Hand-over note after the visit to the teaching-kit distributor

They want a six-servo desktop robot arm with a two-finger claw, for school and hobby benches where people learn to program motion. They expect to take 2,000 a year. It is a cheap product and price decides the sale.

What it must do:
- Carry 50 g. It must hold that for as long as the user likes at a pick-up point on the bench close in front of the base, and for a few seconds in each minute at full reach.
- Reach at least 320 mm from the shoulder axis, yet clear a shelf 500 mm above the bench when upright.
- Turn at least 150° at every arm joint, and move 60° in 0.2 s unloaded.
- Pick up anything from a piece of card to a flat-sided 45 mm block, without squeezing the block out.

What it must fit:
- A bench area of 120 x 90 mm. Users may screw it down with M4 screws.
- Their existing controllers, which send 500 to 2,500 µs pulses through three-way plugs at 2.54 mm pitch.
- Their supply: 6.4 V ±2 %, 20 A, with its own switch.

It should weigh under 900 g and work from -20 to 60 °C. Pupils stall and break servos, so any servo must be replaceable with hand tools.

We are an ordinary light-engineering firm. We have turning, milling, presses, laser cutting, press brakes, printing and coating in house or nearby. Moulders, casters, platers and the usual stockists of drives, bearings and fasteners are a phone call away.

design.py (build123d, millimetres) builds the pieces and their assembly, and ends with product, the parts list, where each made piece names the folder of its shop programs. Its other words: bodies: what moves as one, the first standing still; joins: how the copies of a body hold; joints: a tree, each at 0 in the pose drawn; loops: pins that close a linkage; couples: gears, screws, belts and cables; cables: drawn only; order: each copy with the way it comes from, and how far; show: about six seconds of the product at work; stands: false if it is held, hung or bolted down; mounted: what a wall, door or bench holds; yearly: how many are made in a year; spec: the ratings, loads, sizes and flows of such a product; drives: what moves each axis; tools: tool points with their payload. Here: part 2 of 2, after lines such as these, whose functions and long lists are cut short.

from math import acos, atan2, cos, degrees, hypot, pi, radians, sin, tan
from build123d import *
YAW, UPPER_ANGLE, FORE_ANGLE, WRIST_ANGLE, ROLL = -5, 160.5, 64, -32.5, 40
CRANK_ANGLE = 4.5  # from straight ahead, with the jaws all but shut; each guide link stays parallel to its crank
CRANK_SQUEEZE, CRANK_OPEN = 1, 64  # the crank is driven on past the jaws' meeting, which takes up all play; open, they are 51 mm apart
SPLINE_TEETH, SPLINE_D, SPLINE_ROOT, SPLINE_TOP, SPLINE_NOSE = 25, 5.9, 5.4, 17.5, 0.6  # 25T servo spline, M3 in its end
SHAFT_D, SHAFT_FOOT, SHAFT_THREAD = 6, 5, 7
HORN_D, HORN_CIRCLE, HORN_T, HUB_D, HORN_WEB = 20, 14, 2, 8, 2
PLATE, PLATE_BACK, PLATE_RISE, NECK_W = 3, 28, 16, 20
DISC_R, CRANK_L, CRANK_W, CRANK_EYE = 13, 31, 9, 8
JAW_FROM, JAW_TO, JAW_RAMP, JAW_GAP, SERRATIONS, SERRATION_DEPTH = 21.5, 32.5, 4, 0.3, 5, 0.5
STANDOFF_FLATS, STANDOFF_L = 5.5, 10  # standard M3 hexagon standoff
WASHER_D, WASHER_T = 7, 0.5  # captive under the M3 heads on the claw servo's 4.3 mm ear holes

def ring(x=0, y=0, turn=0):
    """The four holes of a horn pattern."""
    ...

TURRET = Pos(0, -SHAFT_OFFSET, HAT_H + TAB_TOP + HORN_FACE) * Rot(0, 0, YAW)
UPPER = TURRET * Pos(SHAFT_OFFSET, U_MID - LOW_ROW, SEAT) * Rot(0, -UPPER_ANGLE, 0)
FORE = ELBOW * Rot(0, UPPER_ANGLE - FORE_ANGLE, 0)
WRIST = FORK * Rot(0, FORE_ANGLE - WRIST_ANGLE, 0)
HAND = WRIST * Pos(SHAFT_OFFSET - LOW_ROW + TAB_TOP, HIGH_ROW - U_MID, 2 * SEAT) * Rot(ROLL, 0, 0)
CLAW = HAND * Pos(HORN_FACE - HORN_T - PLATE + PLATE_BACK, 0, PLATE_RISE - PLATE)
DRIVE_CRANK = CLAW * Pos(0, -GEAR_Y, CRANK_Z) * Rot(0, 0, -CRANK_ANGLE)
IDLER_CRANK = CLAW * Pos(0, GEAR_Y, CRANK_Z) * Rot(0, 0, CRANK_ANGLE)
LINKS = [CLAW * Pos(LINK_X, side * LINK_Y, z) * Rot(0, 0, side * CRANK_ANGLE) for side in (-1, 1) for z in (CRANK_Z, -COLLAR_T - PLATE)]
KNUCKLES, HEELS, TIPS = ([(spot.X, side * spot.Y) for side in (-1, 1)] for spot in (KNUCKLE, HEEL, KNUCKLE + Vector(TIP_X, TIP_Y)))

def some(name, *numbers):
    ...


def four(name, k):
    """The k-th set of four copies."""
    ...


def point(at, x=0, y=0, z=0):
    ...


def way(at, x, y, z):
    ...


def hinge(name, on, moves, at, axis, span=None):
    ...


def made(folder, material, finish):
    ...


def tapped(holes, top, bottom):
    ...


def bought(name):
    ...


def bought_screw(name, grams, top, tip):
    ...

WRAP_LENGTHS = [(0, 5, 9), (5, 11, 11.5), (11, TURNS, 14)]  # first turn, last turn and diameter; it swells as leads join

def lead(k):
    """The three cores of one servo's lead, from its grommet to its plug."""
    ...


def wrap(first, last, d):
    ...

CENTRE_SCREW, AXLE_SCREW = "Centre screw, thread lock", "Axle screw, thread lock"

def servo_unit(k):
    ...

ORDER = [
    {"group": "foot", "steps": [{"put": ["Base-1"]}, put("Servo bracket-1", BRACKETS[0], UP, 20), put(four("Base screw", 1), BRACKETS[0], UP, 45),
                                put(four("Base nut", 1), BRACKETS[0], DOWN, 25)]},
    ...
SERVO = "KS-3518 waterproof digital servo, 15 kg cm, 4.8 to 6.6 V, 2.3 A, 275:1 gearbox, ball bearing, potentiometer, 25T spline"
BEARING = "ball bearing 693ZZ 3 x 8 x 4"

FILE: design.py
HORN = {"bought": "25T disc servo horn, 20 mm, four M3 on 14 mm", "material": "aluminium 6061-T6", "grams": 1.7, "threads": tapped(ring(), 0, -HORN_T)}
ARM_AXES = ("yaw", "shoulder", "elbow", "wrist", "roll")
CARRY, REACH_DOWN = {"shoulder": -35, "elbow": 5, "wrist": -15}, {"shoulder": -65, "elbow": -20, "wrist": 30}
SHEET_ALLOY, BUSH_ALLOY = "aluminium 5052-H32", "brass C360"
BLACK, SILVER = "#1c1c1e anodised aluminium", "aluminium"

product = {
    "name": "Six-servo desktop robot arm with claw",
    "yearly": 2000,
    "pieces": {
        "Base": made("base", "stainless steel 304", "black paint"),
        "Servo bracket": made("servo_bracket", SHEET_ALLOY, BLACK),
        "U bracket": made("u_bracket", SHEET_ALLOY, BLACK),
        "L bracket": made("l_bracket", SHEET_ALLOY, BLACK),
        "Claw plate": made("claw_plate", SHEET_ALLOY, SILVER),
        "Drive crank": made("drive_crank", SHEET_ALLOY, SILVER),
        "Idler crank": made("idler_crank", SHEET_ALLOY, SILVER),
        "Guide link": made("guide_link", SHEET_ALLOY, SILVER),
        "Finger plate": made("finger_plate", SHEET_ALLOY, SILVER),
        "Plate bush": made("plate_bush", BUSH_ALLOY, "brass"),
        "Finger bush": made("finger_bush", BUSH_ALLOY, "brass"),
        "Lower bush": made("lower_bush", BUSH_ALLOY, "brass"),
        "Horn": {**HORN, "finish": BLACK},
        "Claw horn": {**HORN, "finish": SILVER},
        "Standoff": {"bought": "hexagon brass standoff M3 x 10, female both ends", "finish": "brass", "material": "brass C360", "grams": 1.6,
                     "threads": tapped([(0, 0)], STANDOFF_L, 0)},
        "Servo case": {"bought": SERVO, "finish": "black plastic", "material": "PA6-GF30", "grams": 57.6},
        "Servo output": {"bought": SERVO, "finish": "brass", "material": "brass C360", "grams": 2.4, "threads": tapped([(0, 0)], SPLINE_TOP, SPLINE_TOP - SHAFT_THREAD)},
        "Bearing inner ring": {"bought": BEARING, "finish": "steel", "material": "bearing steel 100Cr6", "grams": 0.3},
        "Bearing outer ring": {"bought": BEARING, "finish": "steel", "material": "bearing steel 100Cr6", "grams": 0.5},
        "Axle standoff": bought("STANDOFF M3x3"),
        AXLE_SCREW: bought("ISO4017 M3x8"),
        **{name: bought("ISO7045 M3x6") for name in ("Wrist screw", CENTRE_SCREW, "Horn screw")},
        **{name: bought("ISO7045 M3x8") for name in ("Base screw", "Bracket screw", "Standoff screw")},
        "Tip screw": bought("ISO7045 M3x10"),
        "Crank screw": bought("ISO7045 M3x16"),
        "Link screw": bought("ISO7045 M3x20"),
        "Roll horn screw": bought_screw("wafer head socket screw M3x5, head 6 x 0.8", 0.4, 0, -5),  # only 1.5 mm lie between tab and servo
        "Claw ear screw": bought_screw("button head socket screw M3x8 with captive washer", 0.7, -WASHER_T, -8),
        "Ear screw": bought("ISO4762 M4x10"),
        "Roll ear screw": bought("ISO7380 M4x10"),
        **{name: bought("ISO4032 M3") for name in ("Base nut", "Bracket nut", "Tip nut")},
        "Wrist nut": bought("ISO4035 M3"),  # thin, as only 3 mm lie between wall and servo
        "Ear nut": bought("ISO4032 M4"),
        "Lock nut": bought("ISO10511 M3"),
        "Plug": {"bought": "three-way servo plug, JR type, 2.54 mm, 3 A", "finish": "black plastic", "material": "PA6", "grams": 0.6},
    },
    "bodies": {
        "base": ["Base-1", "Servo bracket-1", "Servo case-1"],
        "turret": ["Servo output-1", "Horn-1", f"{CENTRE_SCREW}-1", *four("Horn screw", 1), "Servo bracket-2", "Servo case-2", *four("Ear screw", 2), *four("Ear nut", 2),
                   "Bearing inner ring-1", "Axle standoff-1", f"{AXLE_SCREW}-1"],
        "upper arm": [*some("U bracket", 1, 2), *four("Bracket screw", 1), *four("Bracket nut", 1), *some("Servo output", 2, 3), *some("Horn", 2, 3),
                      *some(CENTRE_SCREW, 2, 3), *four("Horn screw", 2), *four("Horn screw", 3), *some("Bearing outer ring", 1, 2)],
        "forearm": ["Servo bracket-3", "Servo case-3", *four("Ear screw", 3), *four("Ear nut", 3), "Bearing inner ring-2", "Axle standoff-2", f"{AXLE_SCREW}-2",
                    "L bracket-1", "U bracket-3", *some("Bracket screw", *range(5, 13)), *some("Bracket nut", *range(5, 13)),
                    "Servo output-4", "Horn-4", f"{CENTRE_SCREW}-4", *four("Horn screw", 4), "Bearing outer ring-3"],
        "wrist": [*some("Servo bracket", 4, 5), *some("Servo case", 4, 5), *four("Wrist screw", 1), *four("Wrist nut", 1), *four("Ear screw", 4), *four("Roll ear screw", 1),
                  *four("Ear nut", 4), *four("Ear nut", 5), "Bearing inner ring-3", "Axle standoff-3", f"{AXLE_SCREW}-3"],
        "hand": ["Servo output-5", "Horn-5", f"{CENTRE_SCREW}-5", *four("Roll horn screw", 1), "Claw plate-1", *four("Standoff", 1), *four("Standoff screw", 1), "Servo case-6",
                 *four("Claw ear screw", 1), *some("Plate bush", 1, 2, 3), *some("Lower bush", 1, 2), "Crank screw-1", *some("Link screw", 1, 2), *some("Lock nut", 1, 4, 5)],
        "drive crank": ["Servo output-6", "Claw horn-1", f"{CENTRE_SCREW}-6", "Drive crank-1", *some("Horn screw", 17, 18)],
        "idler crank": ["Idler crank-1"],
        **{name: [*some("Finger plate", 2 * k - 1, 2 * k), *some("Finger bush", k, k + 2), f"Lower bush-{k + 2}", f"Tip screw-{k}", f"Tip nut-{k}",
                  f"Crank screw-{k + 1}", f"Link screw-{k + 2}", *some("Lock nut", k + 1, k + 5)] for k, name in enumerate(("near finger", "far finger"), 1)},
        **{f"link {k}": [f"Guide link-{k}"] for k in (1, 2, 3, 4)},
    },
    "joins": [*[[f"Axle standoff-{k}", f"Servo bracket-{k + 1}", "press"] for k in (1, 2, 3)],
              *[[copy, "Claw plate-1", "press"] for copy in (*some("Plate bush", 1, 2, 3), *some("Lower bush", 1, 2))],
              *[[f"Finger bush-{n}", plate, "press"] for k in (1, 2) for n in (k, k + 2) for plate in some("Finger plate", 2 * k - 1, 2 * k)],
              *[[f"Lower bush-{k + 2}", f"Finger plate-{2 * k - 1}", "press"] for k in (1, 2)]],
    # Each servo turns 180 degrees, of which the wrist loses 8 where the claw servo nears the forearm.
    # Where each range lies depends on the tooth on which its horn is set
    "joints": [
        hinge("yaw", "base", "turret", TURRET, (0, 0, 1), [-90 - YAW, 90 - YAW]),
        hinge("shoulder", "turret", "upper arm", UPPER, (0, -1, 0), [-UPPER_ANGLE, 180 - UPPER_ANGLE]),
        hinge("elbow", "upper arm", "forearm", FORE, (0, -1, 0), [-25, 155]),
        hinge("wrist", "forearm", "wrist", WRIST, (0, -1, 0), [-47, 125]),
        hinge("roll", "wrist", "hand", HAND, (1, 0, 0), [-90 - ROLL, 90 - ROLL]),
        hinge("claw", "hand", "drive crank", DRIVE_CRANK, (0, 0, -1), [CRANK_SQUEEZE - CRANK_ANGLE, CRANK_OPEN - CRANK_ANGLE]),
        hinge("idler", "hand", "idler crank", IDLER_CRANK, (0, 0, -1)),
        hinge("near finger", "drive crank", "near finger", DRIVE_CRANK * Pos(CRANK_L, 0, 0), (0, 0, 1)),
        hinge("far finger", "idler crank", "far finger", IDLER_CRANK * Pos(CRANK_L, 0, 0), (0, 0, 1)),
        *[hinge(f"link {k}", "hand", f"link {k}", at, (0, 0, 1)) for k, at in enumerate(LINKS, 1)],
    ],
    "loops": [{"between": [f"link {k}", "near finger" if k < 3 else "far finger"], "at": point(at, CRANK_L), "axis": way(at, 0, 0, 1)} for k, at in enumerate(LINKS, 1)],
    "couples": [{"follows": "idler", "drive": "claw", "ratio": -1, "between": ["Idler crank-1", "Drive crank-1"]}],
    "drives": [{"joint": joint, "by": servo_unit(k), "rated": 0.48, "peak": 1.44, "speed": 420, "brake": False}
               for k, joint in enumerate((*ARM_AXES, "claw"), 1)],
    "tools": [{"on": "Finger plate-2", "at": point(CLAW, TIPS[0][0], -JAW_GAP / 2, PLATE), "payload_kg": 0.05}],
    # One rail from the owner's supply, whose switch is the stop; the kit has no controller. It must be regulated to 6.4 V +-2 %, under the servos' 6.6 V,
    # and give 20 A, with 4,700 uF across it for braking surges and a 3 A fuse ahead of each plug
    # Each servo holds its own H-bridge and potentiometer, and takes 0.8 A at its rated load and 2.3 A stalled: 13.8 A when all six start together.
    # On 4.8 V the servos still run, but the shoulder stalls with the payload at full reach.
    # Leads 1 to 6 (yaw, shoulder, elbow, wrist, roll, claw) run to plugs 1 to 6: brown ground, red supply, orange 500 to 2,500 us pulses, all 22 AWG.
    # All plugs are wired alike: seen from the lead with the bevels up, ground is on the right, supply in the middle and signal on the left
    # Up to the wrap, the wrist, roll and claw leads are 115, 205 and 250 mm long, and need 90, 175 and 205 mm at the worst ends of their ranges.
    "cables": [*[core for k in range(6) for core in lead(k)], *[line for length in WRAP_LENGTHS for line in wrap(*length)]],
    "order": ORDER,
    "show": [{"move": {"yaw": -30, **CARRY, "roll": -ROLL, "claw": 55}, "seconds": 0.9}, {"move": REACH_DOWN, "seconds": 0.8}, {"move": {"claw": 10}, "seconds": 0.5},
             {"move": CARRY, "seconds": 0.8}, {"move": {"yaw": 35, "roll": 45}, "seconds": 0.9}, {"move": REACH_DOWN, "seconds": 0.8}, {"move": {"claw": 55}, "seconds": 0.5},
             {"move": {joint: 0 for joint in (*ARM_AXES, "claw")}, "seconds": 1.3}],
    "spec": {"grams": 745, "volts": 6.4, "celsius": [-20, 60]},
    # Four M4 bench screws through the slots hold it down
    "stands": False,
    "mounted": ["Base-1"],
}
